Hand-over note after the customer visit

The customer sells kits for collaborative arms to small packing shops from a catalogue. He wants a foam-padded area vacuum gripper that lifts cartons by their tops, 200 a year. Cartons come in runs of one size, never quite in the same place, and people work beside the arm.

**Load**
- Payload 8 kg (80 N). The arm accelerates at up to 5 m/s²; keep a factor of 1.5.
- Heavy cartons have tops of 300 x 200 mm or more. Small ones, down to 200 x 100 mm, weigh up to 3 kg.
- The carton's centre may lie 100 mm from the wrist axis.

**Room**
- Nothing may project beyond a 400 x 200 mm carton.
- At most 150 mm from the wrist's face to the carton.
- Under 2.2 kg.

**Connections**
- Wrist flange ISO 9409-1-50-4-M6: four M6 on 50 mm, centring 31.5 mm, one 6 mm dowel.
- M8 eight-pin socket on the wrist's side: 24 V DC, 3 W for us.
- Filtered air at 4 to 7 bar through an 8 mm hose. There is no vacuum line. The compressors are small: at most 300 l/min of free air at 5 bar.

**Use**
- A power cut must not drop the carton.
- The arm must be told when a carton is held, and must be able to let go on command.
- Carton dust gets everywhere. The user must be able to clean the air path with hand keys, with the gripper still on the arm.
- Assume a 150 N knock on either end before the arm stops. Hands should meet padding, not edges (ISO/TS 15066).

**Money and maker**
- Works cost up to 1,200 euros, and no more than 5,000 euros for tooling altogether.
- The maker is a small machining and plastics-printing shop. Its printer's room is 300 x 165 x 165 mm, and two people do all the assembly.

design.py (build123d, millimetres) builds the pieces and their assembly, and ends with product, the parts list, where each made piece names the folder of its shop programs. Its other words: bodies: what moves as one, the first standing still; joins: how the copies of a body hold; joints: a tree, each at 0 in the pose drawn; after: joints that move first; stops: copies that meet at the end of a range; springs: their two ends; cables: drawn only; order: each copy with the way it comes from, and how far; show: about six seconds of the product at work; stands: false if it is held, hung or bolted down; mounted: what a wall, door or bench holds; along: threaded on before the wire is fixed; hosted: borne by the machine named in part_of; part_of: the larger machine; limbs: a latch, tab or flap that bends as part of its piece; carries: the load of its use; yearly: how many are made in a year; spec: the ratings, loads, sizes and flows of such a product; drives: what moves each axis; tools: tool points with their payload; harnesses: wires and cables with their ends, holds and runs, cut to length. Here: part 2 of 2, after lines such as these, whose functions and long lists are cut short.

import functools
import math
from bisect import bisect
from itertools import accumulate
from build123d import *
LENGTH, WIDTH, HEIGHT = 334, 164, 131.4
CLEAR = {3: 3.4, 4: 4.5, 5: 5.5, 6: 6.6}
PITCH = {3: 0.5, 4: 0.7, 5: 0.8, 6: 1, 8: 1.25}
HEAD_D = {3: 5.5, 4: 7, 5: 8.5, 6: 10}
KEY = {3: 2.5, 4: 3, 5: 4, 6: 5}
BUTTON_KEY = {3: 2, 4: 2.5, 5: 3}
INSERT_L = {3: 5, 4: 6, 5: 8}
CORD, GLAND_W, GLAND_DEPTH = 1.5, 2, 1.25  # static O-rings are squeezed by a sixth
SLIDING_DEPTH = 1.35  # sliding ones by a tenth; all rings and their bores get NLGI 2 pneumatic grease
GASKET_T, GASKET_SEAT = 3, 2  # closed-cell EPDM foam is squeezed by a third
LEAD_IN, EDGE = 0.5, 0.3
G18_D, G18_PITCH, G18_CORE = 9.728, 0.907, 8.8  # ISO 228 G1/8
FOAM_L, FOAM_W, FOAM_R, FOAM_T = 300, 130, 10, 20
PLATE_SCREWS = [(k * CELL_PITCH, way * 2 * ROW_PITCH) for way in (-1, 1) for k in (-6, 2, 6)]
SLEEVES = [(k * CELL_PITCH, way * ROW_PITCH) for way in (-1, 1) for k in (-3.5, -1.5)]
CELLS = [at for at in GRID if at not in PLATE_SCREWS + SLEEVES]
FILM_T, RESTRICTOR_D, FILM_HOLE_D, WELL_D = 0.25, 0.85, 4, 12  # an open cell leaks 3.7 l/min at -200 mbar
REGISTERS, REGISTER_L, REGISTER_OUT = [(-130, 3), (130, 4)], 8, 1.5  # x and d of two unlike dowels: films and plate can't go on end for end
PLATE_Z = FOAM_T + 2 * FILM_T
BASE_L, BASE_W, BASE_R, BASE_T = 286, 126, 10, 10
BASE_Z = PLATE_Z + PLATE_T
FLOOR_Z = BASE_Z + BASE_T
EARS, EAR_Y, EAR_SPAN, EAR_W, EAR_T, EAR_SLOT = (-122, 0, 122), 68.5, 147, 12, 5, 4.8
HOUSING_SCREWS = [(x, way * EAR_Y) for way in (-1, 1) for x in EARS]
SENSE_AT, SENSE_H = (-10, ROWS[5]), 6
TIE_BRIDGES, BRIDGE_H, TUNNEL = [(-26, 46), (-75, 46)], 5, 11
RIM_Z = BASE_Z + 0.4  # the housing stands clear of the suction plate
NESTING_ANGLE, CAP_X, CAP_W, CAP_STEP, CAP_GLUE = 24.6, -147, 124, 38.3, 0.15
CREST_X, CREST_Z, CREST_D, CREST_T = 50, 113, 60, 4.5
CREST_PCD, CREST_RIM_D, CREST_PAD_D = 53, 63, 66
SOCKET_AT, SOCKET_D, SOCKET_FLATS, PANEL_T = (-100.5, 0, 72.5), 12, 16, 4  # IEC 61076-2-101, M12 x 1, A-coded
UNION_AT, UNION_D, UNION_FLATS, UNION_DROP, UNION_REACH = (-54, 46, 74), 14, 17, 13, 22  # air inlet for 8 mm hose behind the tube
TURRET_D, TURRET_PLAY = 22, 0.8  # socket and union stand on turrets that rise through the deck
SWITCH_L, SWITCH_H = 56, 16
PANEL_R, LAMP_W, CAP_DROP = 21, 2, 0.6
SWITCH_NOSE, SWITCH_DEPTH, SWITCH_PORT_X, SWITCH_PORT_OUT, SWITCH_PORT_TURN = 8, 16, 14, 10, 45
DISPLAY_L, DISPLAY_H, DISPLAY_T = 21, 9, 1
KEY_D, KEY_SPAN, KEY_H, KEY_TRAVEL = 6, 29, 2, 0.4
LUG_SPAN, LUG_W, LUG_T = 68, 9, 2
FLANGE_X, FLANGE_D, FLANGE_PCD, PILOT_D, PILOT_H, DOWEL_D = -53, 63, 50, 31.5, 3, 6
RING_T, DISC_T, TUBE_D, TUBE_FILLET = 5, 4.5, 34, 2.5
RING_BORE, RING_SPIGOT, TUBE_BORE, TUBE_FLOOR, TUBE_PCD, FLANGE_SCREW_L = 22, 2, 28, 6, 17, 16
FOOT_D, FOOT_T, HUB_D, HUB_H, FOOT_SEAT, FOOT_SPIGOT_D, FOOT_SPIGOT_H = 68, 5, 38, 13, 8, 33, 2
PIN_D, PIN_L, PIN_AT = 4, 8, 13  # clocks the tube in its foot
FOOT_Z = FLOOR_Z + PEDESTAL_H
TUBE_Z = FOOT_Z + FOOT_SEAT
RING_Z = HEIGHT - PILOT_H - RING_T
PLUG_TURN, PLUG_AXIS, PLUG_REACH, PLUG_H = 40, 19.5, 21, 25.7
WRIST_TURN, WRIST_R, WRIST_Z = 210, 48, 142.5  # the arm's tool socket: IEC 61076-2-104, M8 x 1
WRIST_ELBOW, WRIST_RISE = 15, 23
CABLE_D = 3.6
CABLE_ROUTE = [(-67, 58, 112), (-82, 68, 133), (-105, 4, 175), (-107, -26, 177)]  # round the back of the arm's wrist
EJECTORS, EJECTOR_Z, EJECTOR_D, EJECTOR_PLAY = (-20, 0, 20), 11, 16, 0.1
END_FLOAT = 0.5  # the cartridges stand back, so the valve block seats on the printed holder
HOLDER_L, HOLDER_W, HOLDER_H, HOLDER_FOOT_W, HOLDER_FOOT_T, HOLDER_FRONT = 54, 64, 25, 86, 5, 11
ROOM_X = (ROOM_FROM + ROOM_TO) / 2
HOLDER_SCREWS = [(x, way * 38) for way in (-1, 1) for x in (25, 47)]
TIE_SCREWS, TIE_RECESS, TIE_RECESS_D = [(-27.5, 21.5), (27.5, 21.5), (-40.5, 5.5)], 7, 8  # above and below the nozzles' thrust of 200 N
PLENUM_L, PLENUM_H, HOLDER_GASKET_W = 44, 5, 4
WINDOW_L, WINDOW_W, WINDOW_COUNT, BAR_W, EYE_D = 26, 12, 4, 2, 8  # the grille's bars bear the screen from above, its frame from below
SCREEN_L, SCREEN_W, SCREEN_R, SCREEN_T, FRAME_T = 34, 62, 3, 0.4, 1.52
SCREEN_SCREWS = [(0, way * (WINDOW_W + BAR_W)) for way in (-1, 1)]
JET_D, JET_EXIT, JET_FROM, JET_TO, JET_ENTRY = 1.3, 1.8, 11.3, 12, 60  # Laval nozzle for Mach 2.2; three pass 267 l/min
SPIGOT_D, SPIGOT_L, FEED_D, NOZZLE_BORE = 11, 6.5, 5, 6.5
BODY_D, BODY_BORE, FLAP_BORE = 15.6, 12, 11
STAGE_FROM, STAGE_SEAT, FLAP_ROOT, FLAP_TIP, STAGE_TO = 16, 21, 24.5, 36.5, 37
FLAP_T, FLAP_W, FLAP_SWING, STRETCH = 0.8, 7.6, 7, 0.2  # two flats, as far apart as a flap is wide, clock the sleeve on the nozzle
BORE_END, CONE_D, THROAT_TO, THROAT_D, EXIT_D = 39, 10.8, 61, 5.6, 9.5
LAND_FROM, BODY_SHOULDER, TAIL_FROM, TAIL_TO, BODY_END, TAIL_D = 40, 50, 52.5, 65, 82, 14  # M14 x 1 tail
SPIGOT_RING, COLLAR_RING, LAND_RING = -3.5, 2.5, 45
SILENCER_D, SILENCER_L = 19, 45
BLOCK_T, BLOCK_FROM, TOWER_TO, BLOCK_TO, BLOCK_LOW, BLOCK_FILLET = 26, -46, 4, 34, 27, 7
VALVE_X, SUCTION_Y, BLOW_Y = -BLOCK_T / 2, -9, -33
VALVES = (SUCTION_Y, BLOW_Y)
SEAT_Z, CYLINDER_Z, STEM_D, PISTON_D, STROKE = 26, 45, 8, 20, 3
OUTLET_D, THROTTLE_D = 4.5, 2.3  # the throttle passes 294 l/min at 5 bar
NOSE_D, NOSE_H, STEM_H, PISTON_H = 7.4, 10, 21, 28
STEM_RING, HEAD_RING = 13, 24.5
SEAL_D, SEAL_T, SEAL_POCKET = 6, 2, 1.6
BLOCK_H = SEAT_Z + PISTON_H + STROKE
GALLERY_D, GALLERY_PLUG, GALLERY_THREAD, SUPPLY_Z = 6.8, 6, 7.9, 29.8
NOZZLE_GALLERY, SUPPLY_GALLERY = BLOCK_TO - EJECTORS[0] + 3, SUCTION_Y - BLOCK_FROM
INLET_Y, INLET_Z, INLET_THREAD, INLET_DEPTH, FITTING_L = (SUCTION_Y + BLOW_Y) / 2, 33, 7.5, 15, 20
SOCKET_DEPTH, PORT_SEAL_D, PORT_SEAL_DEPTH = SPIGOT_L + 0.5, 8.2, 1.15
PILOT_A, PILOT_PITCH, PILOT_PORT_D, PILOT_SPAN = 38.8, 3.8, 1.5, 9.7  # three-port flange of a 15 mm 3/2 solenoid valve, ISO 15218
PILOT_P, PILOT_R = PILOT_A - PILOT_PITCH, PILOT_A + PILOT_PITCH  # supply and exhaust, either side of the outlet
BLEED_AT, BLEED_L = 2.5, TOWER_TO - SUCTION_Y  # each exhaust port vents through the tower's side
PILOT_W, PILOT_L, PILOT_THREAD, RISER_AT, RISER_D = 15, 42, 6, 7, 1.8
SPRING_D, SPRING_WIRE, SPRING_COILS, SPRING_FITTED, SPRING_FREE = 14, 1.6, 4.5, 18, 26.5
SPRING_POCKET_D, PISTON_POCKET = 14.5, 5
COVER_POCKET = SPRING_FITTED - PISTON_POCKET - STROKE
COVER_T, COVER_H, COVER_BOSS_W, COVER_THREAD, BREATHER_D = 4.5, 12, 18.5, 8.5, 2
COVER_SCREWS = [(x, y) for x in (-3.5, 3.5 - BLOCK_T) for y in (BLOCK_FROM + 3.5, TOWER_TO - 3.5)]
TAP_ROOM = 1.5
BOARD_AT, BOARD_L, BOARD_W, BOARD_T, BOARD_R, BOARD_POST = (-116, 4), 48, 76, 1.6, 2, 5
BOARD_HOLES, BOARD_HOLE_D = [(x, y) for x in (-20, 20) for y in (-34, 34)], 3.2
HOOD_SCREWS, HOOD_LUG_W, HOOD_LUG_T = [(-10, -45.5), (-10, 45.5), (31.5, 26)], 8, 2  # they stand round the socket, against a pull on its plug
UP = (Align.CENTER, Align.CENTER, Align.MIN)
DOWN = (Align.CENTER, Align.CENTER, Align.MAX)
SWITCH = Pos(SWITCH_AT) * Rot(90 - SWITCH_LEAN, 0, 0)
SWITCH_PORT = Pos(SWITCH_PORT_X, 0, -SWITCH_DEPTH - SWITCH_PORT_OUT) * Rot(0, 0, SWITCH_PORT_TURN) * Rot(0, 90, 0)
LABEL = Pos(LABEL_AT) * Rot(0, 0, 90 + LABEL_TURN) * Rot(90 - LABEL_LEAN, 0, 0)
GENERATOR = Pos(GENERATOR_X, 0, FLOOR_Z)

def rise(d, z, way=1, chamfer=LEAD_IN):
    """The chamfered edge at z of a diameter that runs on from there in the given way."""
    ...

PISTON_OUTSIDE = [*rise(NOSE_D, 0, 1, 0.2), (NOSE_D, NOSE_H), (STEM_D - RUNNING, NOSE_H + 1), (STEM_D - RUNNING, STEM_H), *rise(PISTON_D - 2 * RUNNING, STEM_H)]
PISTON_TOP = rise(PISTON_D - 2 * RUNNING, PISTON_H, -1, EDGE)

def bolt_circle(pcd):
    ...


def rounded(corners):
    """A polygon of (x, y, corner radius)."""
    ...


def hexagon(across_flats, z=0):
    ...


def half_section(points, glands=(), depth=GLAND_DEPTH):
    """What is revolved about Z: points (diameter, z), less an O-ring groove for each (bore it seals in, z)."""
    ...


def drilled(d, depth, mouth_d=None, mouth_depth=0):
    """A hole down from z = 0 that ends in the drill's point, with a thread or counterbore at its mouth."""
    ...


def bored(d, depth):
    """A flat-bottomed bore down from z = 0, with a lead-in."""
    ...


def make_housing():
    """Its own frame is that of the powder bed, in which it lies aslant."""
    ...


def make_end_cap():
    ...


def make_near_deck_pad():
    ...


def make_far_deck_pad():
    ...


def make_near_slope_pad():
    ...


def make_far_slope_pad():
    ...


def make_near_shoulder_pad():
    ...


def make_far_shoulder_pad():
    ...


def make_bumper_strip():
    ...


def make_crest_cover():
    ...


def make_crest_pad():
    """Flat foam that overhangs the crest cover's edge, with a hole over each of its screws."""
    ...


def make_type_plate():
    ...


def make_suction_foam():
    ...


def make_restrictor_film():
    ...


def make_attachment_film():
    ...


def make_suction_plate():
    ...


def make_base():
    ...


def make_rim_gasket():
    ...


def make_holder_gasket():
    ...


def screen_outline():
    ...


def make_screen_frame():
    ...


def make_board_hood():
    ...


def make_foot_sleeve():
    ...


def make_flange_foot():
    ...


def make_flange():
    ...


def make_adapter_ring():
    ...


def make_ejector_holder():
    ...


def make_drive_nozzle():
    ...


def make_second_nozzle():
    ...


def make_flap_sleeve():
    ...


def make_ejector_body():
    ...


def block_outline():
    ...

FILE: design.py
def make_valve_block():
    front, back = Rot(0, 90, 0), Pos(-BLOCK_T, 0, 0) * Rot(0, -90, 0)
    with BuildPart() as block:
        with BuildSketch(Plane.YZ):
            add(block_outline())
        extrude(amount=BLOCK_T, dir=(-1, 0, 0))
        for y in VALVES:
            with Locations((VALVE_X, y, BLOCK_H)):  # pilot cylinder
                add(bored(PISTON_D, BLOCK_H - CYLINDER_Z), mode=Mode.SUBTRACT)
            with Locations((VALVE_X, y, CYLINDER_Z)):  # stem bore, seat and outlet
                add(bored(STEM_D, CYLINDER_Z - SEAT_Z), mode=Mode.SUBTRACT)
                add(drilled(OUTLET_D, CYLINDER_Z - EJECTOR_Z + 1), mode=Mode.SUBTRACT)
            with Locations((VALVE_X - RISER_AT, y, CYLINDER_Z)):  # pilot air rises under the piston's head
                add(drilled(RISER_D, CYLINDER_Z - PILOT_A + 1), mode=Mode.SUBTRACT)
            with Locations(Pos(0, y, PILOT_A) * back):
                add(drilled(PILOT_PORT_D + 0.5, BLOCK_T + VALVE_X - RISER_AT), mode=Mode.SUBTRACT)
                with GridLocations(0, PILOT_SPAN, 1, 2):
                    add(drilled(2.5, PILOT_THREAD + TAP_ROOM, 3, PILOT_THREAD), mode=Mode.SUBTRACT)
            with Locations(Pos(0, y, PILOT_P) * back):
                add(drilled(PILOT_PORT_D + 0.5, BLOCK_T + VALVE_X), mode=Mode.SUBTRACT)
            with Locations(Pos(0, y, PILOT_R) * back):
                add(drilled(PILOT_PORT_D + 0.5, BLEED_AT + 0.5), mode=Mode.SUBTRACT)
        with Locations([Pos(BLEED_AT - BLOCK_T, y, PILOT_R) * Rot(turn, 0, 0) for y, turn in ((TOWER_TO, -90), (BLOCK_FROM, 90))]):
            add(drilled(RISER_D, BLEED_L), mode=Mode.SUBTRACT)
        with Locations([Pos(0, y, EJECTOR_Z) * front for y in EJECTORS]):  # sockets of the drive nozzles
            add(bored(SPIGOT_D, SOCKET_DEPTH), mode=Mode.SUBTRACT)
            add(drilled(FEED_D, -VALVE_X), mode=Mode.SUBTRACT)
        with Locations(Pos(0, BLOW_Y, EJECTOR_Z) * front):  # blow-off throttle
            add(drilled(THROTTLE_D, 1 - VALVE_X, PORT_SEAL_D, PORT_SEAL_DEPTH), mode=Mode.SUBTRACT)
        with Locations(Pos(0, INLET_Y, INLET_Z) * front):
            add(drilled(G18_CORE, INLET_DEPTH, G18_D, INLET_THREAD), mode=Mode.SUBTRACT)
        with Locations(Pos(VALVE_X, BLOCK_TO, EJECTOR_Z) * Rot(-90, 0, 0)):  # gallery to the three nozzles
            add(drilled(GALLERY_D, NOZZLE_GALLERY, 8, GALLERY_THREAD), mode=Mode.SUBTRACT)
        with Locations(Pos(VALVE_X, BLOCK_FROM, SUPPLY_Z) * Rot(90, 0, 0)):  # supply gallery to both valves
            add(drilled(GALLERY_D, SUPPLY_GALLERY, 8, GALLERY_THREAD), mode=Mode.SUBTRACT)
        with Locations([Pos(0, *at) * back for at in TIE_SCREWS]):
            CounterBoreHole(CLEAR[4] / 2, TIE_RECESS_D / 2, TIE_RECESS)
        with Locations([(*at, BLOCK_H) for at in COVER_SCREWS]):
            add(drilled(2.5, COVER_THREAD + TAP_ROOM, 3, COVER_THREAD), mode=Mode.SUBTRACT)
    return block.part


def cover_outline():
    return rounded([(-BLOCK_T, BLOCK_FROM, 2), (0, BLOCK_FROM, 2), (0, TOWER_TO, 2), (-BLOCK_T, TOWER_TO, 2)])


def make_valve_cover():
    with BuildPart() as cover:
        extrude(cover_outline(), COVER_T, dir=(0, 0, 1))
        with BuildSketch():  # houses the springs
            SlotCenterPoint((VALVE_X, INLET_Y), (VALVE_X, BLOW_Y), COVER_BOSS_W)
        extrude(amount=COVER_H)
        with Locations([(VALVE_X, y) for y in VALVES]):
            Hole(SPRING_POCKET_D / 2, COVER_POCKET)
            Hole(BREATHER_D / 2)
        with Locations(COVER_SCREWS):
            Hole(CLEAR[3] / 2)
    return cover.part


def make_piston():
    with BuildPart() as piston:
        outline = [(0, 0), *PISTON_OUTSIDE, *PISTON_TOP[::-1], (0, PISTON_H)]
        revolve(half_section(outline, [(STEM_D, STEM_RING), (PISTON_D, HEAD_RING)], SLIDING_DEPTH), Axis.Z)
        Hole(SEAL_D / 2, SEAL_POCKET)
        with Locations((0, 0, PISTON_H)):
            Hole(SPRING_POCKET_D / 2, PISTON_POCKET)
    return piston.part


def make_seat_seal():
    with BuildPart() as seal:
        Cylinder(SEAL_D / 2, SEAL_T, align=UP)
    return seal.part


def make_valve_spring():
    with BuildPart() as spring:
        Cylinder(SPRING_D / 2, SPRING_FITTED, align=UP)
        Hole(SPRING_D / 2 - SPRING_WIRE)
    return spring.part


def make_control_board():
    with BuildPart() as board:
        with BuildSketch():
            RectangleRounded(BOARD_L, BOARD_W, BOARD_R)
            with Locations(BOARD_HOLES):
                Circle(BOARD_HOLE_D / 2, mode=Mode.SUBTRACT)
        extrude(amount=BOARD_T)
    return board.part


# ---- bought units
def make_vacuum_switch():
    with BuildPart() as switch:
        with BuildSketch():
            RectangleRounded(SWITCH_L, SWITCH_H, 1)
        extrude(amount=-SWITCH_NOSE)
        with BuildSketch():  # the end caps step back from the key panel
            Rectangle(SWITCH_L, SWITCH_H)
            Circle(PANEL_R, mode=Mode.SUBTRACT)
        extrude(amount=-CAP_DROP, mode=Mode.SUBTRACT)
        Box(DISPLAY_L, DISPLAY_H, DISPLAY_T, align=DOWN, mode=Mode.SUBTRACT)
        with GridLocations(KEY_SPAN, 0, 2, 1):
            Hole(KEY_D / 2 + 0.1, KEY_H)
        with Locations((0, 0, -SWITCH_NOSE)):
            Box(SWITCH_L + 4, SWITCH_H + 3, SWITCH_DEPTH - SWITCH_NOSE, align=DOWN)
        with BuildSketch(Plane.XY.offset(-SWITCH_DEPTH)):  # fixing lugs
            SlotCenterToCenter(LUG_SPAN, LUG_W)
            with GridLocations(LUG_SPAN, 0, 2, 1):
                Circle(CLEAR[3] / 2, mode=Mode.SUBTRACT)
        extrude(amount=LUG_T)
        with Locations((-SWITCH_PORT_X, 0, -SWITCH_DEPTH)):  # outlet of the leads
            Cylinder(3, 3, align=DOWN)
        with Locations((SWITCH_PORT_X, 0, -SWITCH_DEPTH)):  # push-in swivel elbow for 4 mm hose
            Cylinder(4.5, SWITCH_PORT_OUT + 4.5, align=DOWN)
        with Locations(SWITCH_PORT):
            Cylinder(4, SWITCH_PORT_X, align=UP)
            Cylinder(2, SWITCH_PORT_X, align=UP, mode=Mode.SUBTRACT)
    return switch.part


def make_switch_lamp():
    """The light guide of the status lamp, round one end of the key panel."""
    with BuildPart() as lamp:
        with BuildSketch():
            Circle(PANEL_R + LAMP_W)
            Circle(PANEL_R, mode=Mode.SUBTRACT)
            Rectangle(SWITCH_L, SWITCH_H, align=(Align.MAX, Align.CENTER), mode=Mode.INTERSECT)
        extrude(amount=-CAP_DROP)
    return lamp.part


def make_switch_display():
    with BuildPart() as glass:
        Box(DISPLAY_L, DISPLAY_H, DISPLAY_T, align=DOWN)
        with GridLocations(DISPLAY_L / 3, 0, 2, 1):  # three digit modules
            Box(0.3, DISPLAY_H, 0.3, align=DOWN, mode=Mode.SUBTRACT)
    return glass.part


def make_switch_key():
    with BuildPart() as key:
        Cylinder(KEY_D / 2, KEY_H, align=DOWN)
        fillet(key.edges().sort_by(Axis.Z)[-1], 0.4)
    return key.part


def make_pilot_valve():
    """Its flange lies on z = 0 with the outlet port at the origin; the coil runs along -x."""
    with BuildPart() as valve:
        Box(14, PILOT_W, PILOT_W, align=UP)
        with BuildSketch(Plane.YZ.offset(-7)), Locations((0, PILOT_W / 2 + 1.5)):
            RectangleRounded(PILOT_W, PILOT_W + 2, 2)
        extrude(amount=14 - PILOT_L)
        with GridLocations(0, PILOT_SPAN, 1, 2):
            Hole(1.6)
        with GridLocations(PILOT_PITCH, 0, 3, 1):
            Hole(PILOT_PORT_D / 2, 4)
    return valve.part


def make_silencer():
    thread, tail = 10, BODY_END - HOLDER_L + 1
    with BuildPart() as silencer:
        inside = [(EXIT_D, SILENCER_L), (EXIT_D, tail), (TAIL_D + 0.5, tail), (TAIL_D + 0.5, thread), (TAIL_D, thread), (TAIL_D, 0)]
        revolve(half_section([*rise(SILENCER_D, 0), *rise(SILENCER_D, SILENCER_L, -1, 1.5)[::-1], *inside]), Axis.Z)
    return silencer.part


def make_dust_screen():
    with BuildPart() as screen:
        extrude(screen_outline(), SCREEN_T)
        with BuildSketch():
            with GridLocations(0, WINDOW_W + BAR_W, 1, WINDOW_COUNT), GridLocations(3, 3, 8, 4):
                Rectangle(2.4, 2.4)
            with Locations(SCREEN_SCREWS):
                Rectangle(WINDOW_W, EYE_D, mode=Mode.SUBTRACT)
        extrude(amount=SCREEN_T, mode=Mode.SUBTRACT)
    return screen.part


def make_inlet_fitting():
    with BuildPart() as fitting:
        extrude(hexagon(13), 6)
        Cylinder(6.4, FITTING_L - 2, align=UP)
        Cylinder(5.5, FITTING_L, align=UP)
        Cylinder(G18_D / 2, 6, align=DOWN)
        with Locations((0, 0, FITTING_L)):
            CounterBoreHole(3, 4, 15)
    return fitting.part


def make_air_union():
    with BuildPart() as union:
        extrude(hexagon(UNION_FLATS), -4)
        Cylinder(UNION_D / 2, 11, align=UP)
        Cylinder(6, 14, align=UP)
        Cylinder(7, UNION_DROP + 7, align=DOWN)
        with Locations(Pos(0, 0, -UNION_DROP) * Rot(0, 90, 0)):
            Cylinder(6.5, UNION_REACH, align=UP)
            Cylinder(4, UNION_REACH, align=UP, mode=Mode.SUBTRACT)
        with Locations((0, 0, 14)):
            CounterBoreHole(3, 4, 15, UNION_DROP + 14)
    return union.part


def lock_nut(d, across_flats):
    with BuildPart() as nut:
        extrude(hexagon(across_flats), 4)
        Hole(d / 2)
    return nut.part


def make_union_nut():
    return lock_nut(UNION_D, UNION_FLATS)


def make_socket_nut():
    return lock_nut(SOCKET_D, SOCKET_FLATS)


def make_sensing_elbow():
    with BuildPart() as elbow:
        extrude(hexagon(8), 3)
        Cylinder(2.5, 5, align=DOWN)
        with Locations((0, 0, 3)):
            Cylinder(4.5, 10, align=UP)
        with Locations(Pos(0, 0, 8) * Rot(90, 0, 0)):
            Cylinder(4, 15, align=UP)
            Cylinder(2, 15, align=UP, mode=Mode.SUBTRACT)
        Hole(1.2, 8)
    return elbow.part


def make_panel_socket():
    with BuildPart() as socket:
        extrude(hexagon(SOCKET_FLATS), 2.5)
        Cylinder(SOCKET_D / 2, 20)
        with Locations((0, 0, 10)):
            Hole(4.2, 7)
    return socket.part


def make_deck_plug():
    """Its origin is that of the panel socket."""
    with BuildPart() as plug:
        revolve(half_section([(0, 4), (8.2, 4), (8.2, 11.5), (12.6, 11.5), (13, PLUG_H - 0.5), (12, PLUG_H), (0, PLUG_H)]), Axis.Z)
        with Locations(Pos(0, 0, PLUG_AXIS) * Rot(0, 90, 0)):
            Cylinder(4.8, 8, align=UP)
            Cylinder(2.8, PLUG_REACH, align=UP)
            with Locations((0, 0, 7)):
                Cylinder(5.3, PLUG_REACH - 10, align=UP)
            with Locations((0, 0, PLUG_REACH - 1.5)):
                Cylinder(3.8, 1)
    return plug.part


def make_deck_plug_cap():
    with BuildPart() as cap:
        Cylinder(4.75, 1.6, align=UP)
        chamfer(cap.edges().sort_by(Axis.Z)[-1], EDGE)
    return cap.part


def make_deck_plug_nut():
    with BuildPart() as nut:
        extrude(hexagon(13, 3), 8.5)
        Cylinder(7, 30, mode=Mode.INTERSECT)
        Hole(SOCKET_D / 2, 10)
        Hole(4.1)
    return nut.part


def make_wrist_plug():
    """It plugs in along -z; the cable leaves along -x."""
    with BuildPart() as plug:
        Cylinder(2.8, 8, align=UP)
        with Locations((0, 0, 7.5)):
            Cylinder(4.8, WRIST_ELBOW - 3.5, align=UP)
        fillet(plug.edges().sort_by(Axis.Z)[-1], 1.5)
        with Locations(Pos(0, 0, WRIST_ELBOW) * Rot(0, -90, 0)):
            Cylinder(4.6, 9, align=UP)
            Cone(4.4, 3.6, WRIST_RISE, align=UP)
    return plug.part


def make_wrist_plug_nut():
    with BuildPart() as nut:
        Cylinder(4.8, 6.5, align=UP)
        chamfer(nut.edges().filter_by(GeomType.CIRCLE), 0.6)
        with PolarLocations(5, 18):  # knurl
            Cylinder(0.45, 6.5, align=UP, mode=Mode.SUBTRACT)
        Hole(2.8)
        Hole(4, 5)
    return nut.part


# ---- standard parts
def cap_section(d, length):
    return half_section([(0, -length), *rise(d, -length, 1, d / 10), (d, 0), (HEAD_D[d], 0), *rise(HEAD_D[d], d, -1, d / 10)[::-1], (0, d)])


def make_cap_screw(d, length):
    with BuildPart() as screw:
        revolve(cap_section(d, length), Axis.Z)
        extrude(hexagon(KEY[d], d), -0.55 * d, mode=Mode.SUBTRACT)
    return screw.part


def make_flange_screw():
    with BuildPart() as screw:
        revolve(cap_section(6, FLANGE_SCREW_L), Axis.Z)
        with BuildSketch(Plane.XY.offset(6)):  # ISO 10664 socket 30
            Circle(2.8)
            with PolarLocations(3.2, 6, 30):
                Circle(1.18, mode=Mode.SUBTRACT)
        extrude(amount=-2.3, mode=Mode.SUBTRACT)
    return screw.part


def make_button_screw(d, length):
    with BuildPart() as screw:
        with BuildSketch(Plane.XZ):
            with BuildLine():
                sides = Polyline((0.39 * d, 0.55 * d), (0, 0.55 * d), (0, -length), (0.4 * d, -length), (d / 2, d / 10 - length), (d / 2, 0), (0.95 * d, 0), (0.95 * d, 0.08 * d))
                RadiusArc(sides @ 0, sides @ 1, d)
            make_face()
        revolve(axis=Axis.Z)
        extrude(hexagon(BUTTON_KEY[d], 0.55 * d), -0.35 * d, mode=Mode.SUBTRACT)
    return screw.part


def make_gallery_plug():
    with BuildPart() as plug:
        revolve(half_section([(0, -GALLERY_PLUG), *rise(8, -GALLERY_PLUG, 1, 0.6), (8, 0), (0, 0)]), Axis.Z)
        extrude(hexagon(4), -3, mode=Mode.SUBTRACT)
    return plug.part


def make_insert(d):
    with BuildPart() as insert:
        Cylinder((d + 1) / 2, INSERT_L[d], align=DOWN)
        Hole(d / 2)
    return insert.part


def make_dowel(d, length):
    with BuildPart() as dowel:
        Cylinder(d / 2, length, align=UP)
        chamfer(dowel.edges().filter_by(GeomType.CIRCLE), d / 10)
    return dowel.part


def make_o_ring(bore):
    with BuildPart() as ring:
        Torus((bore + CORD) / 2, CORD / 2)
    return ring.part


# ---- places
OVER = Rot(180, 0, 0)
CARTRIDGES = [GENERATOR * Pos(END_FLOAT, y, EJECTOR_Z) * Rot(0, 90, 0) for y in EJECTORS]
PISTONS = [GENERATOR * Pos(VALVE_X, y, SEAT_Z) for y in VALVES]
PILOTS = [GENERATOR * Pos(-BLOCK_T, y, PILOT_A) * Rot(0, -90, 0) for y in VALVES]
INLET = GENERATOR * Pos(0, INLET_Y, INLET_Z) * Rot(0, 90, 0)
GALLERIES = [GENERATOR * Pos(VALVE_X, BLOCK_TO, EJECTOR_Z) * Rot(-90, 0, 0), GENERATOR * Pos(VALVE_X, BLOCK_FROM, SUPPLY_Z) * Rot(90, 0, 0)]
BOARD = Pos(*BOARD_AT, FLOOR_Z + BOARD_POST)
SENSE = Pos(*SENSE_AT, FLOOR_Z + SENSE_H)
UNION = Pos(UNION_AT) * Pos(0, 0, -PANEL_T)
CREST = Pos(CREST_X, 0, CREST_Z)
LUGS = [SWITCH * Pos(way * LUG_SPAN / 2, 0, -SWITCH_DEPTH) for way in (-1, 1)]
SCREEN = GENERATOR * Pos(ROOM_X, 0, PLENUM_H - BASE_T) * OVER
DECK_PLUG = Pos(SOCKET_AT) * Rot(0, 0, PLUG_TURN)
WRIST_PLUG = Pos(FLANGE_X, 0, WRIST_Z) * Rot(0, 0, WRIST_TURN) * Pos(WRIST_R, 0, 0) * Rot(0, 90, 0)

if __name__ == "__main__":
    insert = {d: make_insert(d) for d in INSERT_L}
    small_screw, plate_screw = make_cap_screw(3, 6), make_button_screw(4, 10)
    spigot_ring, stem_ring, ejector_ring, piston_ring = (make_o_ring(d - 2 * GLAND_DEPTH) for d in (SPIGOT_D, STEM_D, EJECTOR_D, PISTON_D))
    (thin_x, thin_d), (thick_x, thick_d) = REGISTERS
    assembly = Compound(children=[
        Pos(0, 0, BASE_Z) * make_base(),  # Base-1
        Pos(0, 0, 0) * make_suction_foam(),  # Suction foam-1
        Pos(0, 0, FOAM_T) * make_restrictor_film(),  # Restrictor film-1
        Pos(0, 0, FOAM_T + FILM_T) * make_attachment_film(),  # Attachment film-1
        Pos(0, 0, PLATE_Z) * make_suction_plate(),  # Suction plate-1
        Pos(0, 0, BASE_Z) * make_rim_gasket(),  # Rim gasket-1
        *[GENERATOR * Pos(at) * insert[4] for at in HOLDER_SCREWS],  # Insert M4
        *[GENERATOR * Pos(0, *at) * Rot(0, -90, 0) * insert[4] for at in TIE_SCREWS],  # Insert M4
        *[Pos(*at, BASE_Z) * OVER * insert[4] for at in PLATE_SCREWS],  # Insert M4
        *[Pos(*at, FLOOR_Z) * OVER * insert[4] for at in HOUSING_SCREWS],  # Insert M4
        SENSE * insert[5],  # Insert M5-1
        *[BOARD * Pos(at) * insert[3] for at in BOARD_HOLES + HOOD_SCREWS],  # Insert M3
        *[at * insert[3] for at in LUGS],  # Insert M3
        *[SCREEN * Pos(at) * insert[3] for at in SCREEN_SCREWS],  # Insert M3
        *[CREST * Pos(at) * insert[3] for at in bolt_circle(CREST_PCD)],  # Insert M3
        Pos(thin_x, 0, PLATE_Z - REGISTER_OUT) * make_dowel(thin_d, REGISTER_L),  # Thin dowel-1
        Pos(thick_x, 0, PLATE_Z - REGISTER_OUT) * make_dowel(thick_d, REGISTER_L),  # Thick dowel-1
        *[Pos(*at, PLATE_Z) * OVER * plate_screw for at in PLATE_SCREWS],  # Plate screw
        *[Pos(*at, FLOOR_Z - EAR_T) * OVER * plate_screw for at in HOUSING_SCREWS],  # Plate screw
        *[Pos(*at, BASE_Z) * make_foot_sleeve() for at in SLEEVES],  # Foot sleeve
        *[Pos(*at, PLATE_Z) * OVER * make_button_screw(5, 8) for at in SLEEVES],  # Sleeve screw
        Pos(FLANGE_X, 0, FOOT_Z) * make_flange_foot(),  # Flange foot-1
        *[Pos(*at, FOOT_Z + FOOT_T) * make_cap_screw(5, 12) for at in SLEEVES],  # Foot screw
        Pos(FLANGE_X + PIN_AT, 0, TUBE_Z - PIN_L / 2) * make_dowel(PIN_D, PIN_L),  # Foot dowel-1
        Pos(FLANGE_X, 0, TUBE_Z) * make_flange(),  # Flange-1
        *[Pos(FLANGE_X + x, y, TUBE_Z + TUBE_FLOOR) * make_cap_screw(5, 16) for x, y in bolt_circle(TUBE_PCD)],  # Tube screw
        Pos(FLANGE_X, 0, RING_Z) * make_adapter_ring(),  # Adapter ring-1
        Pos(FLANGE_X + FLANGE_PCD / 2, 0, HEIGHT - 12) * make_dowel(DOWEL_D, 12),  # Flange dowel-1
        *[Pos(FLANGE_X + x, y, RING_Z - DISC_T) * OVER * make_flange_screw() for x, y in bolt_circle(FLANGE_PCD)],  # Flange screw
        SCREEN * make_dust_screen(),  # Dust screen-1
        SCREEN * Pos(0, 0, SCREEN_T) * make_screen_frame(),  # Screen frame-1
        *[SCREEN * Pos(*at, SCREEN_T + FRAME_T) * make_button_screw(3, 6) for at in SCREEN_SCREWS],  # Screen screw
        GENERATOR * Pos(ROOM_X, 0, -GASKET_SEAT) * make_holder_gasket(),  # Holder gasket-1
        GENERATOR * make_ejector_holder(),  # Ejector holder-1
        *[GENERATOR * Pos(*at, HOLDER_FOOT_T) * make_cap_screw(4, 12) for at in HOLDER_SCREWS],  # Holder screw
        *[at * make_ejector_body() for at in CARTRIDGES],  # Ejector body
        *[at * make_second_nozzle() for at in CARTRIDGES],  # Second nozzle
        *[at * make_flap_sleeve() for at in CARTRIDGES],  # Flap sleeve
        *[at * make_drive_nozzle() for at in CARTRIDGES],  # Drive nozzle
        *[at * Pos(0, 0, SPIGOT_RING) * spigot_ring for at in CARTRIDGES],  # Spigot ring
        *[at * Pos(0, 0, z) * ejector_ring for z in (COLLAR_RING, LAND_RING) for at in CARTRIDGES],  # Ejector ring
        *[at * Pos(0, 0, HOLDER_L - END_FLOAT) * make_silencer() for at in CARTRIDGES],  # Silencer
        GENERATOR * make_valve_block(),  # Valve block-1
        *[at * make_gallery_plug() for at in GALLERIES],  # Gallery plug
        GENERATOR * Pos(-PORT_SEAL_DEPTH / 2, BLOW_Y, EJECTOR_Z) * Rot(0, 90, 0) * make_o_ring(5),  # Port ring-1
        *[GENERATOR * Pos(TIE_RECESS - BLOCK_T, *at) * Rot(0, -90, 0) * make_cap_screw(4, 25) for at in TIE_SCREWS],  # Tie screw
        *[at * make_piston() for at in PISTONS],  # Piston
        *[at * Pos(0, 0, SEAL_POCKET - SEAL_T) * make_seat_seal() for at in PISTONS],  # Seat seal
        *[at * Pos(0, 0, STEM_RING) * stem_ring for at in PISTONS],  # Stem ring
        *[at * Pos(0, 0, HEAD_RING) * piston_ring for at in PISTONS],  # Piston ring
        *[at * Pos(0, 0, PISTON_H - PISTON_POCKET) * make_valve_spring() for at in PISTONS],  # Valve spring
        GENERATOR * Pos(0, 0, BLOCK_H) * make_valve_cover(),  # Valve cover-1
        *[GENERATOR * Pos(*at, BLOCK_H + COVER_T) * make_cap_screw(3, 12) for at in COVER_SCREWS],  # Cover screw
        PILOTS[0] * make_pilot_valve(),  # Suction pilot-1
        PILOTS[1] * make_pilot_valve(),  # Release pilot-1
        *[at * Pos(0, way * PILOT_SPAN / 2, PILOT_W) * make_cap_screw(3, 20) for at in PILOTS for way in (-1, 1)],  # Pilot screw
        INLET * make_inlet_fitting(),  # Inlet fitting-1
        SENSE * make_sensing_elbow(),  # Sensing elbow-1
        BOARD * make_control_board(),  # Control board-1
        *[BOARD * Pos(*at, BOARD_T) * small_screw for at in BOARD_HOLES],  # Small screw
        BOARD * make_board_hood(),  # Board hood-1
        *[BOARD * Pos(*at, HOOD_LUG_T) * small_screw for at in HOOD_SCREWS],  # Small screw
        *[at * Pos(0, 0, LUG_T) * small_screw for at in LUGS],  # Small screw
        Rot(0, -NESTING_ANGLE, 0) * make_housing(),  # Housing-1
        Pos(0, 0, 0) * make_end_cap(),  # End cap-1
        CREST * make_crest_cover(),  # Crest cover-1
        *[CREST * Pos(*at, CREST_T - 3) * small_screw for at in bolt_circle(CREST_PCD)],  # Small screw
        LABEL * make_type_plate(),  # Type plate-1
        SWITCH * make_vacuum_switch(),  # Vacuum switch-1

        SWITCH * make_switch_display(),  # Switch display-1
        *[SWITCH * Pos(way * KEY_SPAN / 2, 0, KEY_TRAVEL) * make_switch_key() for way in (-1, 1)],  # Switch key
        SWITCH * make_switch_lamp(),  # Switch lamp-1
        UNION * make_air_union(),  # Air union-1
        Pos(UNION_AT) * make_union_nut(),  # Union nut-1
        Pos(SOCKET_AT) * make_panel_socket(),  # Panel socket-1
        Pos(SOCKET_AT) * Pos(0, 0, -PANEL_T) * OVER * make_socket_nut(),  # Socket nut-1
        DECK_PLUG * make_deck_plug(),  # Deck plug-1
        DECK_PLUG * Pos(0, 0, PLUG_H) * make_deck_plug_cap(),  # Deck plug cap-1
        DECK_PLUG * make_deck_plug_nut(),  # Deck plug nut-1
        WRIST_PLUG * make_wrist_plug(),  # Wrist plug-1
        WRIST_PLUG * make_wrist_plug_nut(),  # Wrist plug nut-1
        *[Pos(0, 0, RIM_Z) * Rot(0, 0, turn) * make_bumper_strip() for turn in (0, 180)],  # Bumper strip
        Pos(0, 0, 0) * make_near_deck_pad(),  # Near deck pad-1
        Pos(0, 0, 0) * make_far_deck_pad(),  # Far deck pad-1
        Pos(0, 0, 0) * make_near_slope_pad(),  # Near slope pad-1
        Pos(0, 0, 0) * make_far_slope_pad(),  # Far slope pad-1
        Pos(0, 0, 0) * make_near_shoulder_pad(),  # Near shoulder pad-1
        Pos(0, 0, 0) * make_far_shoulder_pad(),  # Far shoulder pad-1
        CREST * Pos(0, 0, CREST_T) * make_crest_pad(),  # Crest pad-1
    ])


def copies(name, first, last):
    return [f"{name}-{k}" for k in range(first, last + 1)]


def point(place, x=0, y=0, z=0):
    return [round(v, 2) for v in (place * Pos(x, y, z)).position]


def way_of(place, x=0, y=0, z=0):
    return [round(v, 4) for v in (place * Pos(x, y, z)).position - place.position]


def made(name, material, finish, **more):
    return {name: {"folder": name.lower().replace(" ", "_"), "material": material, "finish": finish, **more}}


def thread(male, d, pitch, z0, z1):
    return {"male": male, "d": d, "pitch": pitch, "from": [0, 0, z0], "to": [0, 0, z1]}


def put(what, way, travel):
    return {"put": [what] if isinstance(what, str) else what, "from": way, "travel": travel}


ABOVE, BELOW, LEFT, RIGHT, NEAR, FAR = [0, 0, 1], [0, 0, -1], [-1, 0, 0], [1, 0, 0], [0, -1, 0], [0, 1, 0]
BEFORE_SWITCH, BEHIND_SWITCH = way_of(SWITCH, z=1), way_of(SWITCH, z=-1)
PADS = [f"{side} {place} pad" for side in ("Near", "Far") for place in ("deck", "slope", "shoulder")]
VALVE_NAMES, KEY_NAMES = ("suction", "release"), ("menu key", "plus key")
FLAPS = [(f"{name} flap {k}", k, side) for k in (1, 2, 3) for name, side in (("lower", 1), ("upper", -1))]
SWITCH_UNIT = "vacuum switch -1 to 0 bar, 24 V 35 mA, PNP and IO-Link, three-digit LED display, with leads"
DECK_PLUG_UNIT = "M12 angled plug, 5 pins, A-coded, 60 V 4 A"
WRIST_PLUG_UNIT = "M8 angled plug, 8 pins, 30 V 1.5 A"
ALUMINIUM = "aluminium 6061-T6"
CABLE_FROM, CABLE_TO = point(DECK_PLUG, PLUG_REACH, 0, PLUG_AXIS), point(WRIST_PLUG, -WRIST_RISE, 0, WRIST_ELBOW)
CABLE = Edge.make_spline([Vector(at) for at in (CABLE_FROM, *CABLE_ROUTE, CABLE_TO)], [Vector(way_of(DECK_PLUG, x=1)), Vector(BELOW)], scale=False)

product = {
    "name": "Foam-padded area vacuum gripper",
    "yearly": 200,
    "pieces": {
        **made("Housing", "PA12", "#8a8fa3 plastic"),
        **made("End cap", "PA12", "#8a8fa3 plastic"),
        **{name: piece for pad_name in PADS for name, piece in made(pad_name, "foam", "black foam").items()},
        **made("Bumper strip", "foam", "black foam"),
        **made("Suction foam", "foam", "black foam"),
        **made("Restrictor film", "PET", "black plastic"),
        **made("Attachment film", "PET", "black plastic"),
        **made("Suction plate", "aluminium 5052-H32", "black anodised"),
        **made("Base", "PA12", "light grey plastic"),
        **made("Rim gasket", "foam", "black foam"),
        **made("Holder gasket", "foam", "black foam"),
        **made("Flange foot", ALUMINIUM, "aluminium"),
        **made("Flange", ALUMINIUM, "aluminium"),
        **made("Adapter ring", ALUMINIUM, "aluminium"),
        **made("Crest cover", "PA12", "black plastic"),
        **made("Crest pad", "foam", "black foam"),
        **made("Type plate", "PET", "white plastic"),
        **made("Foot sleeve", "stainless steel 303", "stainless steel"),
        **made("Screen frame", "aluminium 5052-H32", "aluminium"),
        **made("Board hood", "PA12", "#8a8fa3 plastic"),
        **made("Ejector holder", "PA12", "light grey plastic"),
        **made("Ejector body", "acetal (POM)", "blue plastic"),
        **made("Second nozzle", "acetal (POM)", "white plastic"),
        **made("Flap sleeve", "rubber NBR", "black rubber"),
        **made("Drive nozzle", "brass C360", "brass"),
        **made("Valve block", ALUMINIUM, "aluminium"),
        **made("Valve cover", ALUMINIUM, "aluminium"),
        **made("Piston", "brass C360", "brass"),
        **made("Seat seal", "rubber NBR", "black rubber"),
        **made("Valve spring", "spring steel", "steel"),
        **made("Control board", "FR4", "green"),
        "Vacuum switch": {"bought": SWITCH_UNIT, "finish": "#d5d3d6 plastic", "grams": 24},
        "Switch display": {"bought": SWITCH_UNIT, "finish": "#2a1428 plastic", "grams": 1},
        "Switch lamp": {"bought": SWITCH_UNIT, "finish": "#7fd070 plastic", "grams": 0.1},
        "Switch key": {"bought": SWITCH_UNIT, "finish": "#2c4696 plastic", "grams": 0.1},
        "Suction pilot": {"bought": "3/2 solenoid valve 15 mm, normally open, 24 V 1 W, 0 to 8 bar, with flange seal and leads", "finish": "black plastic", "grams": 30},
        "Release pilot": {"bought": "3/2 solenoid valve 15 mm, normally closed, 24 V 1 W, 0 to 8 bar, with flange seal and leads", "finish": "black plastic", "grams": 30},
        "Silencer": {"bought": "through-flow silencer of porous PE, M14x1", "finish": "white plastic", "material": "HDPE", "grams": 5, "threads": [thread(False, TAIL_D, 1, 0, 10)]},
        "Dust screen": {"bought": "stainless wire mesh 0.2 mm, punched blank 34 x 62", "finish": "stainless steel", "material": "stainless steel 304", "grams": 1.5},
        "Inlet fitting": {"bought": "push-in fitting G1/8 for 8 mm hose, with seal", "finish": "nickel", "grams": 12, "threads": [thread(True, G18_D, G18_PITCH, 0, -6)]},
        "Sensing elbow": {"bought": "push-in swivel elbow M5 for 4 mm hose, with seal", "finish": "black plastic", "grams": 4, "threads": [thread(True, 5, PITCH[5], 0, -5)]},
        "Air union": {"bought": "push-in bulkhead elbow M14x1 for 8 mm hose", "finish": "nickel", "grams": 20, "threads": [thread(True, UNION_D, 1, 0, 11)]},
        "Union nut": {"bought": "lock nut M14x1", "finish": "nickel", "grams": 3, "threads": [thread(False, UNION_D, 1, 0, 4)]},
        "Panel socket": {"bought": "M12 panel connector, 5 pins, A-coded, 60 V 4 A, with leads", "finish": "nickel", "grams": 12, "threads": [thread(True, SOCKET_D, 1, 0, -10), thread(True, SOCKET_D, 1, 2.5, 10)]},
        "Socket nut": {"bought": "lock nut M12x1", "finish": "nickel", "grams": 3, "threads": [thread(False, SOCKET_D, 1, 0, 4)]},
        "Deck plug": {"bought": DECK_PLUG_UNIT, "finish": "black plastic", "grams": 7},
        "Deck plug cap": {"bought": DECK_PLUG_UNIT, "finish": "nickel", "grams": 0.9},
        "Deck plug nut": {"bought": DECK_PLUG_UNIT, "finish": "nickel", "grams": 4, "threads": [thread(False, SOCKET_D, 1, 3, 10)]},
        "Wrist plug": {"bought": WRIST_PLUG_UNIT, "finish": "#74c592 plastic", "grams": 4},
        "Wrist plug nut": {"bought": WRIST_PLUG_UNIT, "finish": "nickel", "grams": 1.3},
        "Plate screw": {"bought": "ISO7380 M4x10"},
        "Sleeve screw": {"bought": "ISO7380 M5x8"},
        "Screen screw": {"bought": "ISO7380 M3x6"},
        "Foot screw": {"bought": "ISO4762 M5x12"},
        "Tube screw": {"bought": "ISO4762 M5x16"},
        # Into the arm. The hump leaves 30 mm under the heads, and the short arm of a T30 key takes 27
        "Flange screw": {"bought": "ISO14579 M6x16 hexalobular socket cap screw, Torx T30", "finish": "zinc steel", "hosted": True, "threads": [thread(True, 6, PITCH[6], 0, -FLANGE_SCREW_L)]},
        "Holder screw": {"bought": "ISO4762 M4x12"},
        "Tie screw": {"bought": "ISO4762 M4x25"},
        "Cover screw": {"bought": "ISO4762 M3x12"},
        "Pilot screw": {"bought": "ISO4762 M3x20"},
        "Small screw": {"bought": "ISO4762 M3x6", "finish": "zinc steel"},
        "Gallery plug": {"bought": "ISO4026 M8x6"},
        "Thin dowel": {"bought": "ISO2338 3x8"},
        "Thick dowel": {"bought": "ISO2338 4x8"},
        "Foot dowel": {"bought": "ISO2338 4x8"},
        "Flange dowel": {"bought": "ISO2338 6x12"},
        **{f"Insert M{d}": {"bought": f"INSERT M{d}x{length}"} for d, length in INSERT_L.items()},
        "Spigot ring": {"bought": "ORING 8.5x1.5"},
        "Stem ring": {"bought": "ORING 5.5x1.5"},
        "Ejector ring": {"bought": "ORING 13.5x1.5"},
        "Piston ring": {"bought": "ORING 17.5x1.5"},
        "Port ring": {"bought": "ORING 5x1.5"},
    },
    "bodies": {
        "gripper": ["Base-1"],
        **{f"{name} piston": [f"{part}-{k}" for part in ("Piston", "Seat seal", "Stem ring", "Piston ring")] for k, name in enumerate(VALVE_NAMES, 1)},
        **{name: [f"Switch key-{k}"] for k, name in enumerate(KEY_NAMES, 1)},
    },
    "joins": [
        # The inserts are knurled and melted in; foot, tube and flange screws have a thread lock, which is not listed
        *[[c, "Base-1", "press"] for c in copies("Insert M3", 1, 11) + copies("Insert M4", 1, 4) + copies("Insert M4", 8, 13) + ["Insert M5-1"]],
        *[[c, "Housing-1", "press"] for c in copies("Insert M3", 12, 15) + copies("Insert M4", 14, 19)],
        *[[c, "Base-1", "glue"] for c in copies("Foot sleeve", 1, 4)],  # epoxy, which also seals them
        *[[c, "Ejector holder-1", "press"] for c in copies("Insert M4", 5, 7)],
        *[[c, "Housing-1", "glue"] for c in [f"{name}-1" for name in PADS] + copies("Bumper strip", 1, 2) + ["Type plate-1", "End cap-1"]],
        ["Crest pad-1", "Crest cover-1", "glue"],
        ["Attachment film-1", "Suction plate-1", "glue"],
        ["Restrictor film-1", "Attachment film-1", "glue"],
        ["Suction foam-1", "Restrictor film-1", "glue"],
        *[[c, "Suction plate-1", "press"] for c in ("Thin dowel-1", "Thick dowel-1")],
        *[[c, "Vacuum switch-1", "glue"] for c in ("Switch display-1", "Switch lamp-1")],  # they come built into the switch
        ["Deck plug cap-1", "Deck plug-1", "glue"],  # it comes built into the plug
        *[[c, "Valve block-1", "glue"] for c in copies("Gallery plug", 1, 2)],  # anaerobic thread sealant
        ["Foot dowel-1", "Flange foot-1", "press"],
        ["Flange dowel-1", "Flange-1", "press"],
        *[[f"Drive nozzle-{k}", f"Ejector body-{k}", "press"] for k in (1, 2, 3)],
        *[[f"Flap sleeve-{k}", f"Second nozzle-{k}", "press"] for k in (1, 2, 3)],  # stretched on, then squeezed in the body
        *[[f"Seat seal-{k}", f"Piston-{k}", "glue"] for k in (1, 2)],
    ],
    "joints": [
        *[{"name": name, "type": "slide", "on": "gripper", "moves": f"{name} piston", "at": point(at), "axis": ABOVE, "range": [0, STROKE]} for name, at in zip(VALVE_NAMES, PISTONS)],
        *[{"name": name, "type": "slide", "on": "gripper", "moves": name, "at": point(SWITCH, way * KEY_SPAN / 2), "axis": BEHIND_SWITCH, "range": [0, KEY_TRAVEL]} for name, way in zip(KEY_NAMES, (-1, 1))],
    ],
    "stops": [{"joint": name, "at": at, "between": [f"Piston-{k}", other]} for k, name in enumerate(VALVE_NAMES, 1) for at, other in ((0, "Valve block-1"), (STROKE, "Valve cover-1"))],
    "springs": [{"copy": f"Valve spring-{k}", "from": ["gripper", point(at, z=PISTON_H - PISTON_POCKET + SPRING_FITTED)], "to": [f"{name} piston", point(at, z=PISTON_H - PISTON_POCKET)]}
                for k, (name, at) in enumerate(zip(VALVE_NAMES, PISTONS), 1)],
    "limbs": [{"name": name, "of": f"Flap sleeve-{k}", "box": [[min(side, side * FLAP_BORE), -FLAP_W, FLAP_ROOT + 0.5], [max(side, side * FLAP_BORE), FLAP_W, FLAP_TIP + 1]],
               "at": point(CARTRIDGES[k - 1], side * (FLAP_BORE - FLAP_T) / 2, 0, FLAP_ROOT + 0.5), "axis": [0, -side, 0], "range": [0, FLAP_SWING]} for name, k, side in FLAPS],
    # Each piston is a single-acting cylinder of 20 mm on a stem of 8, fed by its pilot valve: 105 N at 4 bar, 185 N at 7, less its spring.
    "drives": [{"joint": name, "by": ["Valve block-1", f"Piston-{k}"], "rated": 105, "peak": 185, "speed": 125} for k, name in enumerate(VALVE_NAMES, 1)],
    "tools": [{"on": "Suction foam-1", "at": [0, 0, 0], "payload_kg": 8}],
    # One rail: 24 V DC, 0.13 A, from the arm's tool socket by the cordset and J1, through a 0.5 A fuse and a polarity diode.
    # Suction pilot, 42 mA: driver Q1, input SUCK_OFF, valve leads at J3. It is normally open, so the load stays on in a power cut.
    # Release pilot, 42 mA: driver Q2, input BLOW, valve leads at J4.
    # Vacuum switch, 35 mA: switch leads at J2; its output VAC_OK goes on to the arm by pin 4 of the M12 socket, which is C/Q in IEC 61131-9 (IO-Link).
    # It is set to -320 mbar, 40 deeper than the open face gets at 7 bar, and so reports 100 N or more on any supply from 4 to 7 bar.
    # For 8 kg at full speed it is set to -400, or on a supply of 4 bar to -345: 190 N or more.
    # Both inputs take the arm's outputs as PNP. The stop button is the arm's.
    "harnesses": [
        {"name": "Valve leads", "after": "Control board-1",
         "ends": {"j3": {"board": "Control board-1", "ref": "J3"}, "j4": {"board": "Control board-1", "ref": "J4"},
                  "suction": {"on": "Suction pilot-1", "by": "lead", "at": point(PILOTS[0], -20, 0, PILOT_W + 2.5), "out": LEFT, "row": ABOVE},
                  "release": {"on": "Release pilot-1", "by": "lead", "at": point(PILOTS[1], -20, 0, PILOT_W + 2.5), "out": LEFT, "row": ABOVE}},
         "holds": {f"t{k}": {"tie": "Base-1", "at": [*at, FLOOR_Z + BRIDGE_H + 1.8], "along": LEFT} for k, at in enumerate(TIE_BRIDGES, 1)},
         "runs": [["suction", 85, [-5, 5, 55], [-1, 38, 47], "t1"], ["release", 115, [-6, -20, 58], [-1, 38, 50], "t1"], ["t1", 55, "t2"],
                  ["t2", 65, [-100, 52, 43], [-107, 44, 44], [-107, 36, 52], "j3"], ["t2", 75, [-100, 53, 41], [-107, 44, 42], [-116, 37, 52], "j4"]],
         "wires": [["+24V", "j3.1", "suction.1", "AWG24 red", 0.05], ["SUCK_COIL", "j3.2", "suction.2", "AWG24 black", 0.05],
                   ["+24V", "j4.1", "release.1", "AWG24 red", 0.05], ["BLOW_COIL", "j4.2", "release.2", "AWG24 white", 0.05]]},
        {"name": "Socket leads", "after": "Union nut-1",
         "ends": {"j1": {"board": "Control board-1", "ref": "J1"}, "socket": {"on": "Panel socket-1", "by": "lead", "at": point(Pos(SOCKET_AT), z=-10), "out": BELOW, "row": RIGHT, "pitch": 1.6}},
         "runs": [["socket", 120, [-104, 6, 51], [-120, 16, 51], [-133, 5, 53], [-128, -12, 56], "j1"]],  # long enough for the hood to lie on its side by the board
         "wires": [[net, f"j1.{way}", f"socket.{pin}", f"AWG24 {colour}", amps] for pin, (net, way, colour, amps) in
                   enumerate([("VIN", 1, "brown", 0.13), ("BLOW", 2, "white", 0.01), ("GND", 3, "blue", 0.13), ("VAC_OK", 5, "black", 0.01), ("SUCK_OFF", 4, "grey", 0.01)], 1)]},
        {"name": "Switch leads", "after": "Union nut-1",
         "ends": {"j2": {"board": "Control board-1", "ref": "J2"}, "switch": {"on": "Vacuum switch-1", "by": "lead", "at": point(SWITCH, -SWITCH_PORT_X, 0, -SWITCH_DEPTH - 3), "out": BEHIND_SWITCH, "row": RIGHT, "pitch": 1.6}},
         "runs": [["switch", 55, [-95, -43, 42], [-107, -37, 44], [-108, -28, 53], "j2"]],
         "wires": [["+24V", "j2.1", "switch.1", "AWG24 brown", 0.04], ["GND", "j2.2", "switch.2", "AWG24 blue", 0.04], ["VAC_OK", "j2.3", "switch.3", "AWG24 black", 0.01]]},
        {"name": "Feed hose", "after": "Union nut-1",
         "ends": {"block": {"on": "Inlet fitting-1", "by": "fitting", "at": point(INLET, z=FITTING_L), "out": RIGHT},
                  "union": {"on": "Air union-1", "by": "fitting", "at": point(UNION, UNION_REACH, 0, -UNION_DROP), "out": RIGHT}},
         "runs": [["block", 245, [97, -15, 68], [114, 14, 68], [92, 46, 66], [30, 48, 60], "union"]],
         "cables": [{"kind": "PU hose 8x6", "d": 8, "from": "block", "to": "union"}]},
        {"name": "Sensing hose", "after": "Union nut-1",
         "ends": {"base": {"on": "Sensing elbow-1", "by": "fitting", "at": point(SENSE, 0, -15, 8), "out": NEAR},
                  "switch": {"on": "Vacuum switch-1", "by": "fitting", "at": point(SWITCH * SWITCH_PORT, z=SWITCH_PORT_X), "out": way_of(SWITCH * SWITCH_PORT, z=1)}},
         "runs": [["base", 95, [-13, -15, 54], [-30, -37, 61], "switch"]],
         "cables": [{"kind": "PU hose 4x2.5", "d": 4, "from": "base", "to": "switch"}]},
        {"name": "Cordset",
         "ends": {"deck": {"on": "Panel socket-1", "drawn": "Deck plug-1", "by": "M12 5", "at": CABLE_FROM, "out": ABOVE, "exit": way_of(DECK_PLUG, x=1)},
                  "wrist": {"on": "Wrist plug nut-1", "drawn": "Wrist plug-1", "by": "M8 8", "at": CABLE_TO, "out": way_of(WRIST_PLUG, z=1), "exit": ABOVE}},
         "runs": [{"via": ["deck", round(CABLE.length), *(point(Pos(CABLE @ (k / 26))) for k in range(1, 26)), "wrist"], "dressed": True}],
         "cables": [{"kind": "5x0.08 PUR cable", "d": CABLE_D, "from": "deck", "to": "wrist",
                     "cores": [["VIN", "1", "5", "brown", 0.13], ["BLOW", "2", "6", "white", 0.01], ["GND", "3", "8", "blue", 0.13], ["VAC_OK", "4", "4", "black", 0.01], ["SUCK_OFF", "5", "7", "grey", 0.01]]}]},
    ],
    "order": [
        {"put": ["Base-1"]},
        put(copies("Insert M4", 8, 13) + copies("Insert M3", 10, 11), BELOW, 15),
        put(copies("Insert M4", 1, 4) + copies("Insert M3", 1, 7) + ["Insert M5-1"], ABOVE, 20),
        put(copies("Insert M3", 8, 9), BEFORE_SWITCH, 20),
        put(copies("Foot sleeve", 1, 4), BELOW, 20),
        {"group": "foot", "steps": [{"put": ["Flange foot-1"]}, put("Foot dowel-1", ABOVE, 15)]},
        put("@foot", ABOVE, 20),
        put(copies("Foot screw", 1, 4), ABOVE, 30),
        put("Sensing elbow-1", ABOVE, 25),
        *[step for k in (1, 2, 3) for step in (
            {"group": f"stage {k}", "steps": [{"put": [f"Second nozzle-{k}"]}, put(f"Flap sleeve-{k}", RIGHT, 20)]},
            {"group": f"ejector {k}", "steps": [{"put": [f"Ejector body-{k}"]}, put(f"@stage {k}", LEFT, 40), put(f"Drive nozzle-{k}", LEFT, 20),
                                                put(f"Ejector ring-{k}", LEFT, 15), put(f"Spigot ring-{k}", LEFT, 10), put(f"Ejector ring-{k + 3}", RIGHT, 30)]})],
        *[{"group": f"piston {k}", "steps": [{"put": [f"Piston-{k}"]}, put(f"Seat seal-{k}", BELOW, 10), put(f"Stem ring-{k}", BELOW, 20), put(f"Piston ring-{k}", ABOVE, 10)]} for k in (1, 2)],
        {"group": "valves", "steps": [
            {"put": ["Valve block-1"]}, put("Gallery plug-1", FAR, 15), put("Gallery plug-2", NEAR, 15), put("Inlet fitting-1", RIGHT, 15),
            put("@piston 1", ABOVE, 40), put("@piston 2", ABOVE, 40), put(copies("Valve spring", 1, 2), ABOVE, 20),
            put("Valve cover-1", ABOVE, 15), put(copies("Cover screw", 1, 4), ABOVE, 25), put("Port ring-1", RIGHT, 30)]},
        {"group": "generator", "steps": [
            {"put": ["Ejector holder-1"]}, put(copies("Insert M4", 5, 7), LEFT, 15),
            *[put(f"@ejector {k}", LEFT, 80) for k in (1, 2, 3)], put(copies("Silencer", 1, 3), RIGHT, 25),
            put("@valves", LEFT, 35), put(copies("Tie screw", 1, 3), LEFT, 40),
            put(["Suction pilot-1", "Release pilot-1"], LEFT, 15), put(copies("Pilot screw", 1, 4), LEFT, 30)]},
        put("Holder gasket-1", ABOVE, 30),
        put("@generator", ABOVE, 30),
        put(copies("Holder screw", 1, 4), ABOVE, 80),
        put("Control board-1", ABOVE, 70),
        put(copies("Small screw", 1, 4), ABOVE, 70),
        put(["Vacuum switch-1", "Switch display-1", "Switch lamp-1", *copies("Switch key", 1, 2)], BEFORE_SWITCH, 40),
        put(copies("Small screw", 8, 9), BEFORE_SWITCH, 30),
        {"put": ["Air union-1"], "path": [[TURRET_D, 0, 0], [0, 0, 60]]},
        put("Union nut-1", ABOVE, 45),
        {"group": "hood", "steps": [{"put": ["Board hood-1"]}, put("Socket nut-1", BELOW, 40), put("Panel socket-1", ABOVE, 20)]},
        put("@hood", ABOVE, 50),
        put(copies("Small screw", 5, 7), ABOVE, 50),
        {"group": "housing", "steps": [{"put": ["Housing-1"]}, put("End cap-1", LEFT, 20), put(copies("Insert M4", 14, 19), BELOW, 25), put(copies("Insert M3", 12, 15), ABOVE, 15)]},
        put("@housing", ABOVE, 90),
        put(copies("Plate screw", 7, 12), BELOW, 25),
        {"group": "flange", "steps": [{"put": ["Flange-1"]}, put("Flange dowel-1", ABOVE, 10)]},
        put("@flange", ABOVE, 80),
        put(copies("Tube screw", 1, 4), ABOVE, 100),
        put("Adapter ring-1", ABOVE, 15),
        {"put": copies("Flange screw", 1, 2), "path": [[0, 0, -17], [0, 15, 0], [0, 0, 0.1], [0, 80, 0]]},
        {"put": copies("Flange screw", 3, 4), "path": [[0, 0, -17], [0, -95, 0]]},
        put("Dust screen-1", BELOW, 15),
        put("Screen frame-1", BELOW, 15),
        put(copies("Screen screw", 1, 2), BELOW, 20),
        put("Rim gasket-1", BELOW, 10),
        {"group": "face", "steps": [{"put": ["Suction plate-1"]}, put(["Thin dowel-1", "Thick dowel-1"], ABOVE, 10),
                                    put("Attachment film-1", BELOW, 10), put("Restrictor film-1", BELOW, 10), put("Suction foam-1", BELOW, 10)]},
        put("@face", BELOW, 15),
        put(copies("Sleeve screw", 1, 4) + copies("Plate screw", 1, 6), BELOW, 35),
        put("Crest cover-1", ABOVE, 30),
        put(copies("Small screw", 10, 13), ABOVE, 30),
        put("Type plate-1", way_of(LABEL, z=1), 30),
        put("Bumper strip-1", NEAR, 130),
        put("Bumper strip-2", FAR, 130),
        *[put(f"{name}-1", [0, -0.9 if name.startswith("Near") else 0.9, 0.44], 100) for name in PADS],
        put("Crest pad-1", ABOVE, 30),
        put(["Deck plug-1", "Deck plug cap-1", "Deck plug nut-1"], ABOVE, 12),
        put(["Wrist plug-1", "Wrist plug nut-1"], way_of(WRIST_PLUG, z=1), 20),
    ],
    "show": [
        {"move": {"menu key": KEY_TRAVEL}, "seconds": 0.3},
        {"move": {"menu key": 0, "plus key": KEY_TRAVEL}, "seconds": 0.3},
        {"move": {"plus key": 0}, "seconds": 0.3},
        {"move": {"suction": STROKE}, "seconds": 0.7},
        {"move": {name: FLAP_SWING for name, _, _ in FLAPS}, "seconds": 0.7},
        {"move": {name: 0 for name, _, _ in FLAPS}, "seconds": 0.9},
        {"light": True, "seconds": 1},
        {"move": {"suction": 0}, "seconds": 0.6},
        {"move": {"release": STROKE}, "seconds": 0.6},
        {"move": {"release": 0}, "seconds": 0.6},
    ],
    "carries": [{"on": ["Suction plate-1"], "newtons": 80}],
    "stands": False,
    "mounted": ["Adapter ring-1", *copies("Flange screw", 1, 4), "Wrist plug nut-1"],
    "part_of": "collaborative robot arm",
    "spec": {
        "size": [LENGTH, WIDTH, None],  # the cordset rises above the flange
        "grams": 1719,
        "volts": 24,
        "watts": 3,
        "mates": [["Adapter ring-1", f"PCD {FLANGE_PCD}"], ["Valve block-1", "G1/8"]],
        "loads": [{"in": "Valve block-1", "bar": 7}, {"on": "Suction plate-1", "newtons": 80, "way": BELOW, "at": [FLANGE_X + 100, 0, PLATE_Z]}],
        "flows": [
            {"of": "air", "bar": 5, "in": point(INLET, z=FITTING_L - 2), "out": point(CARTRIDGES[1], z=HOLDER_L + SILENCER_L - 2), "open": {"suction": STROKE}, "shut": {"suction": 0}, "bore": JET_D},
            {"of": "air", "bar": 5, "in": point(INLET, z=FITTING_L - 2), "out": [*CELLS[0], 2], "open": {"release": STROKE}, "shut": {"release": 0}, "bore": RESTRICTOR_D},
        ],
    },
}
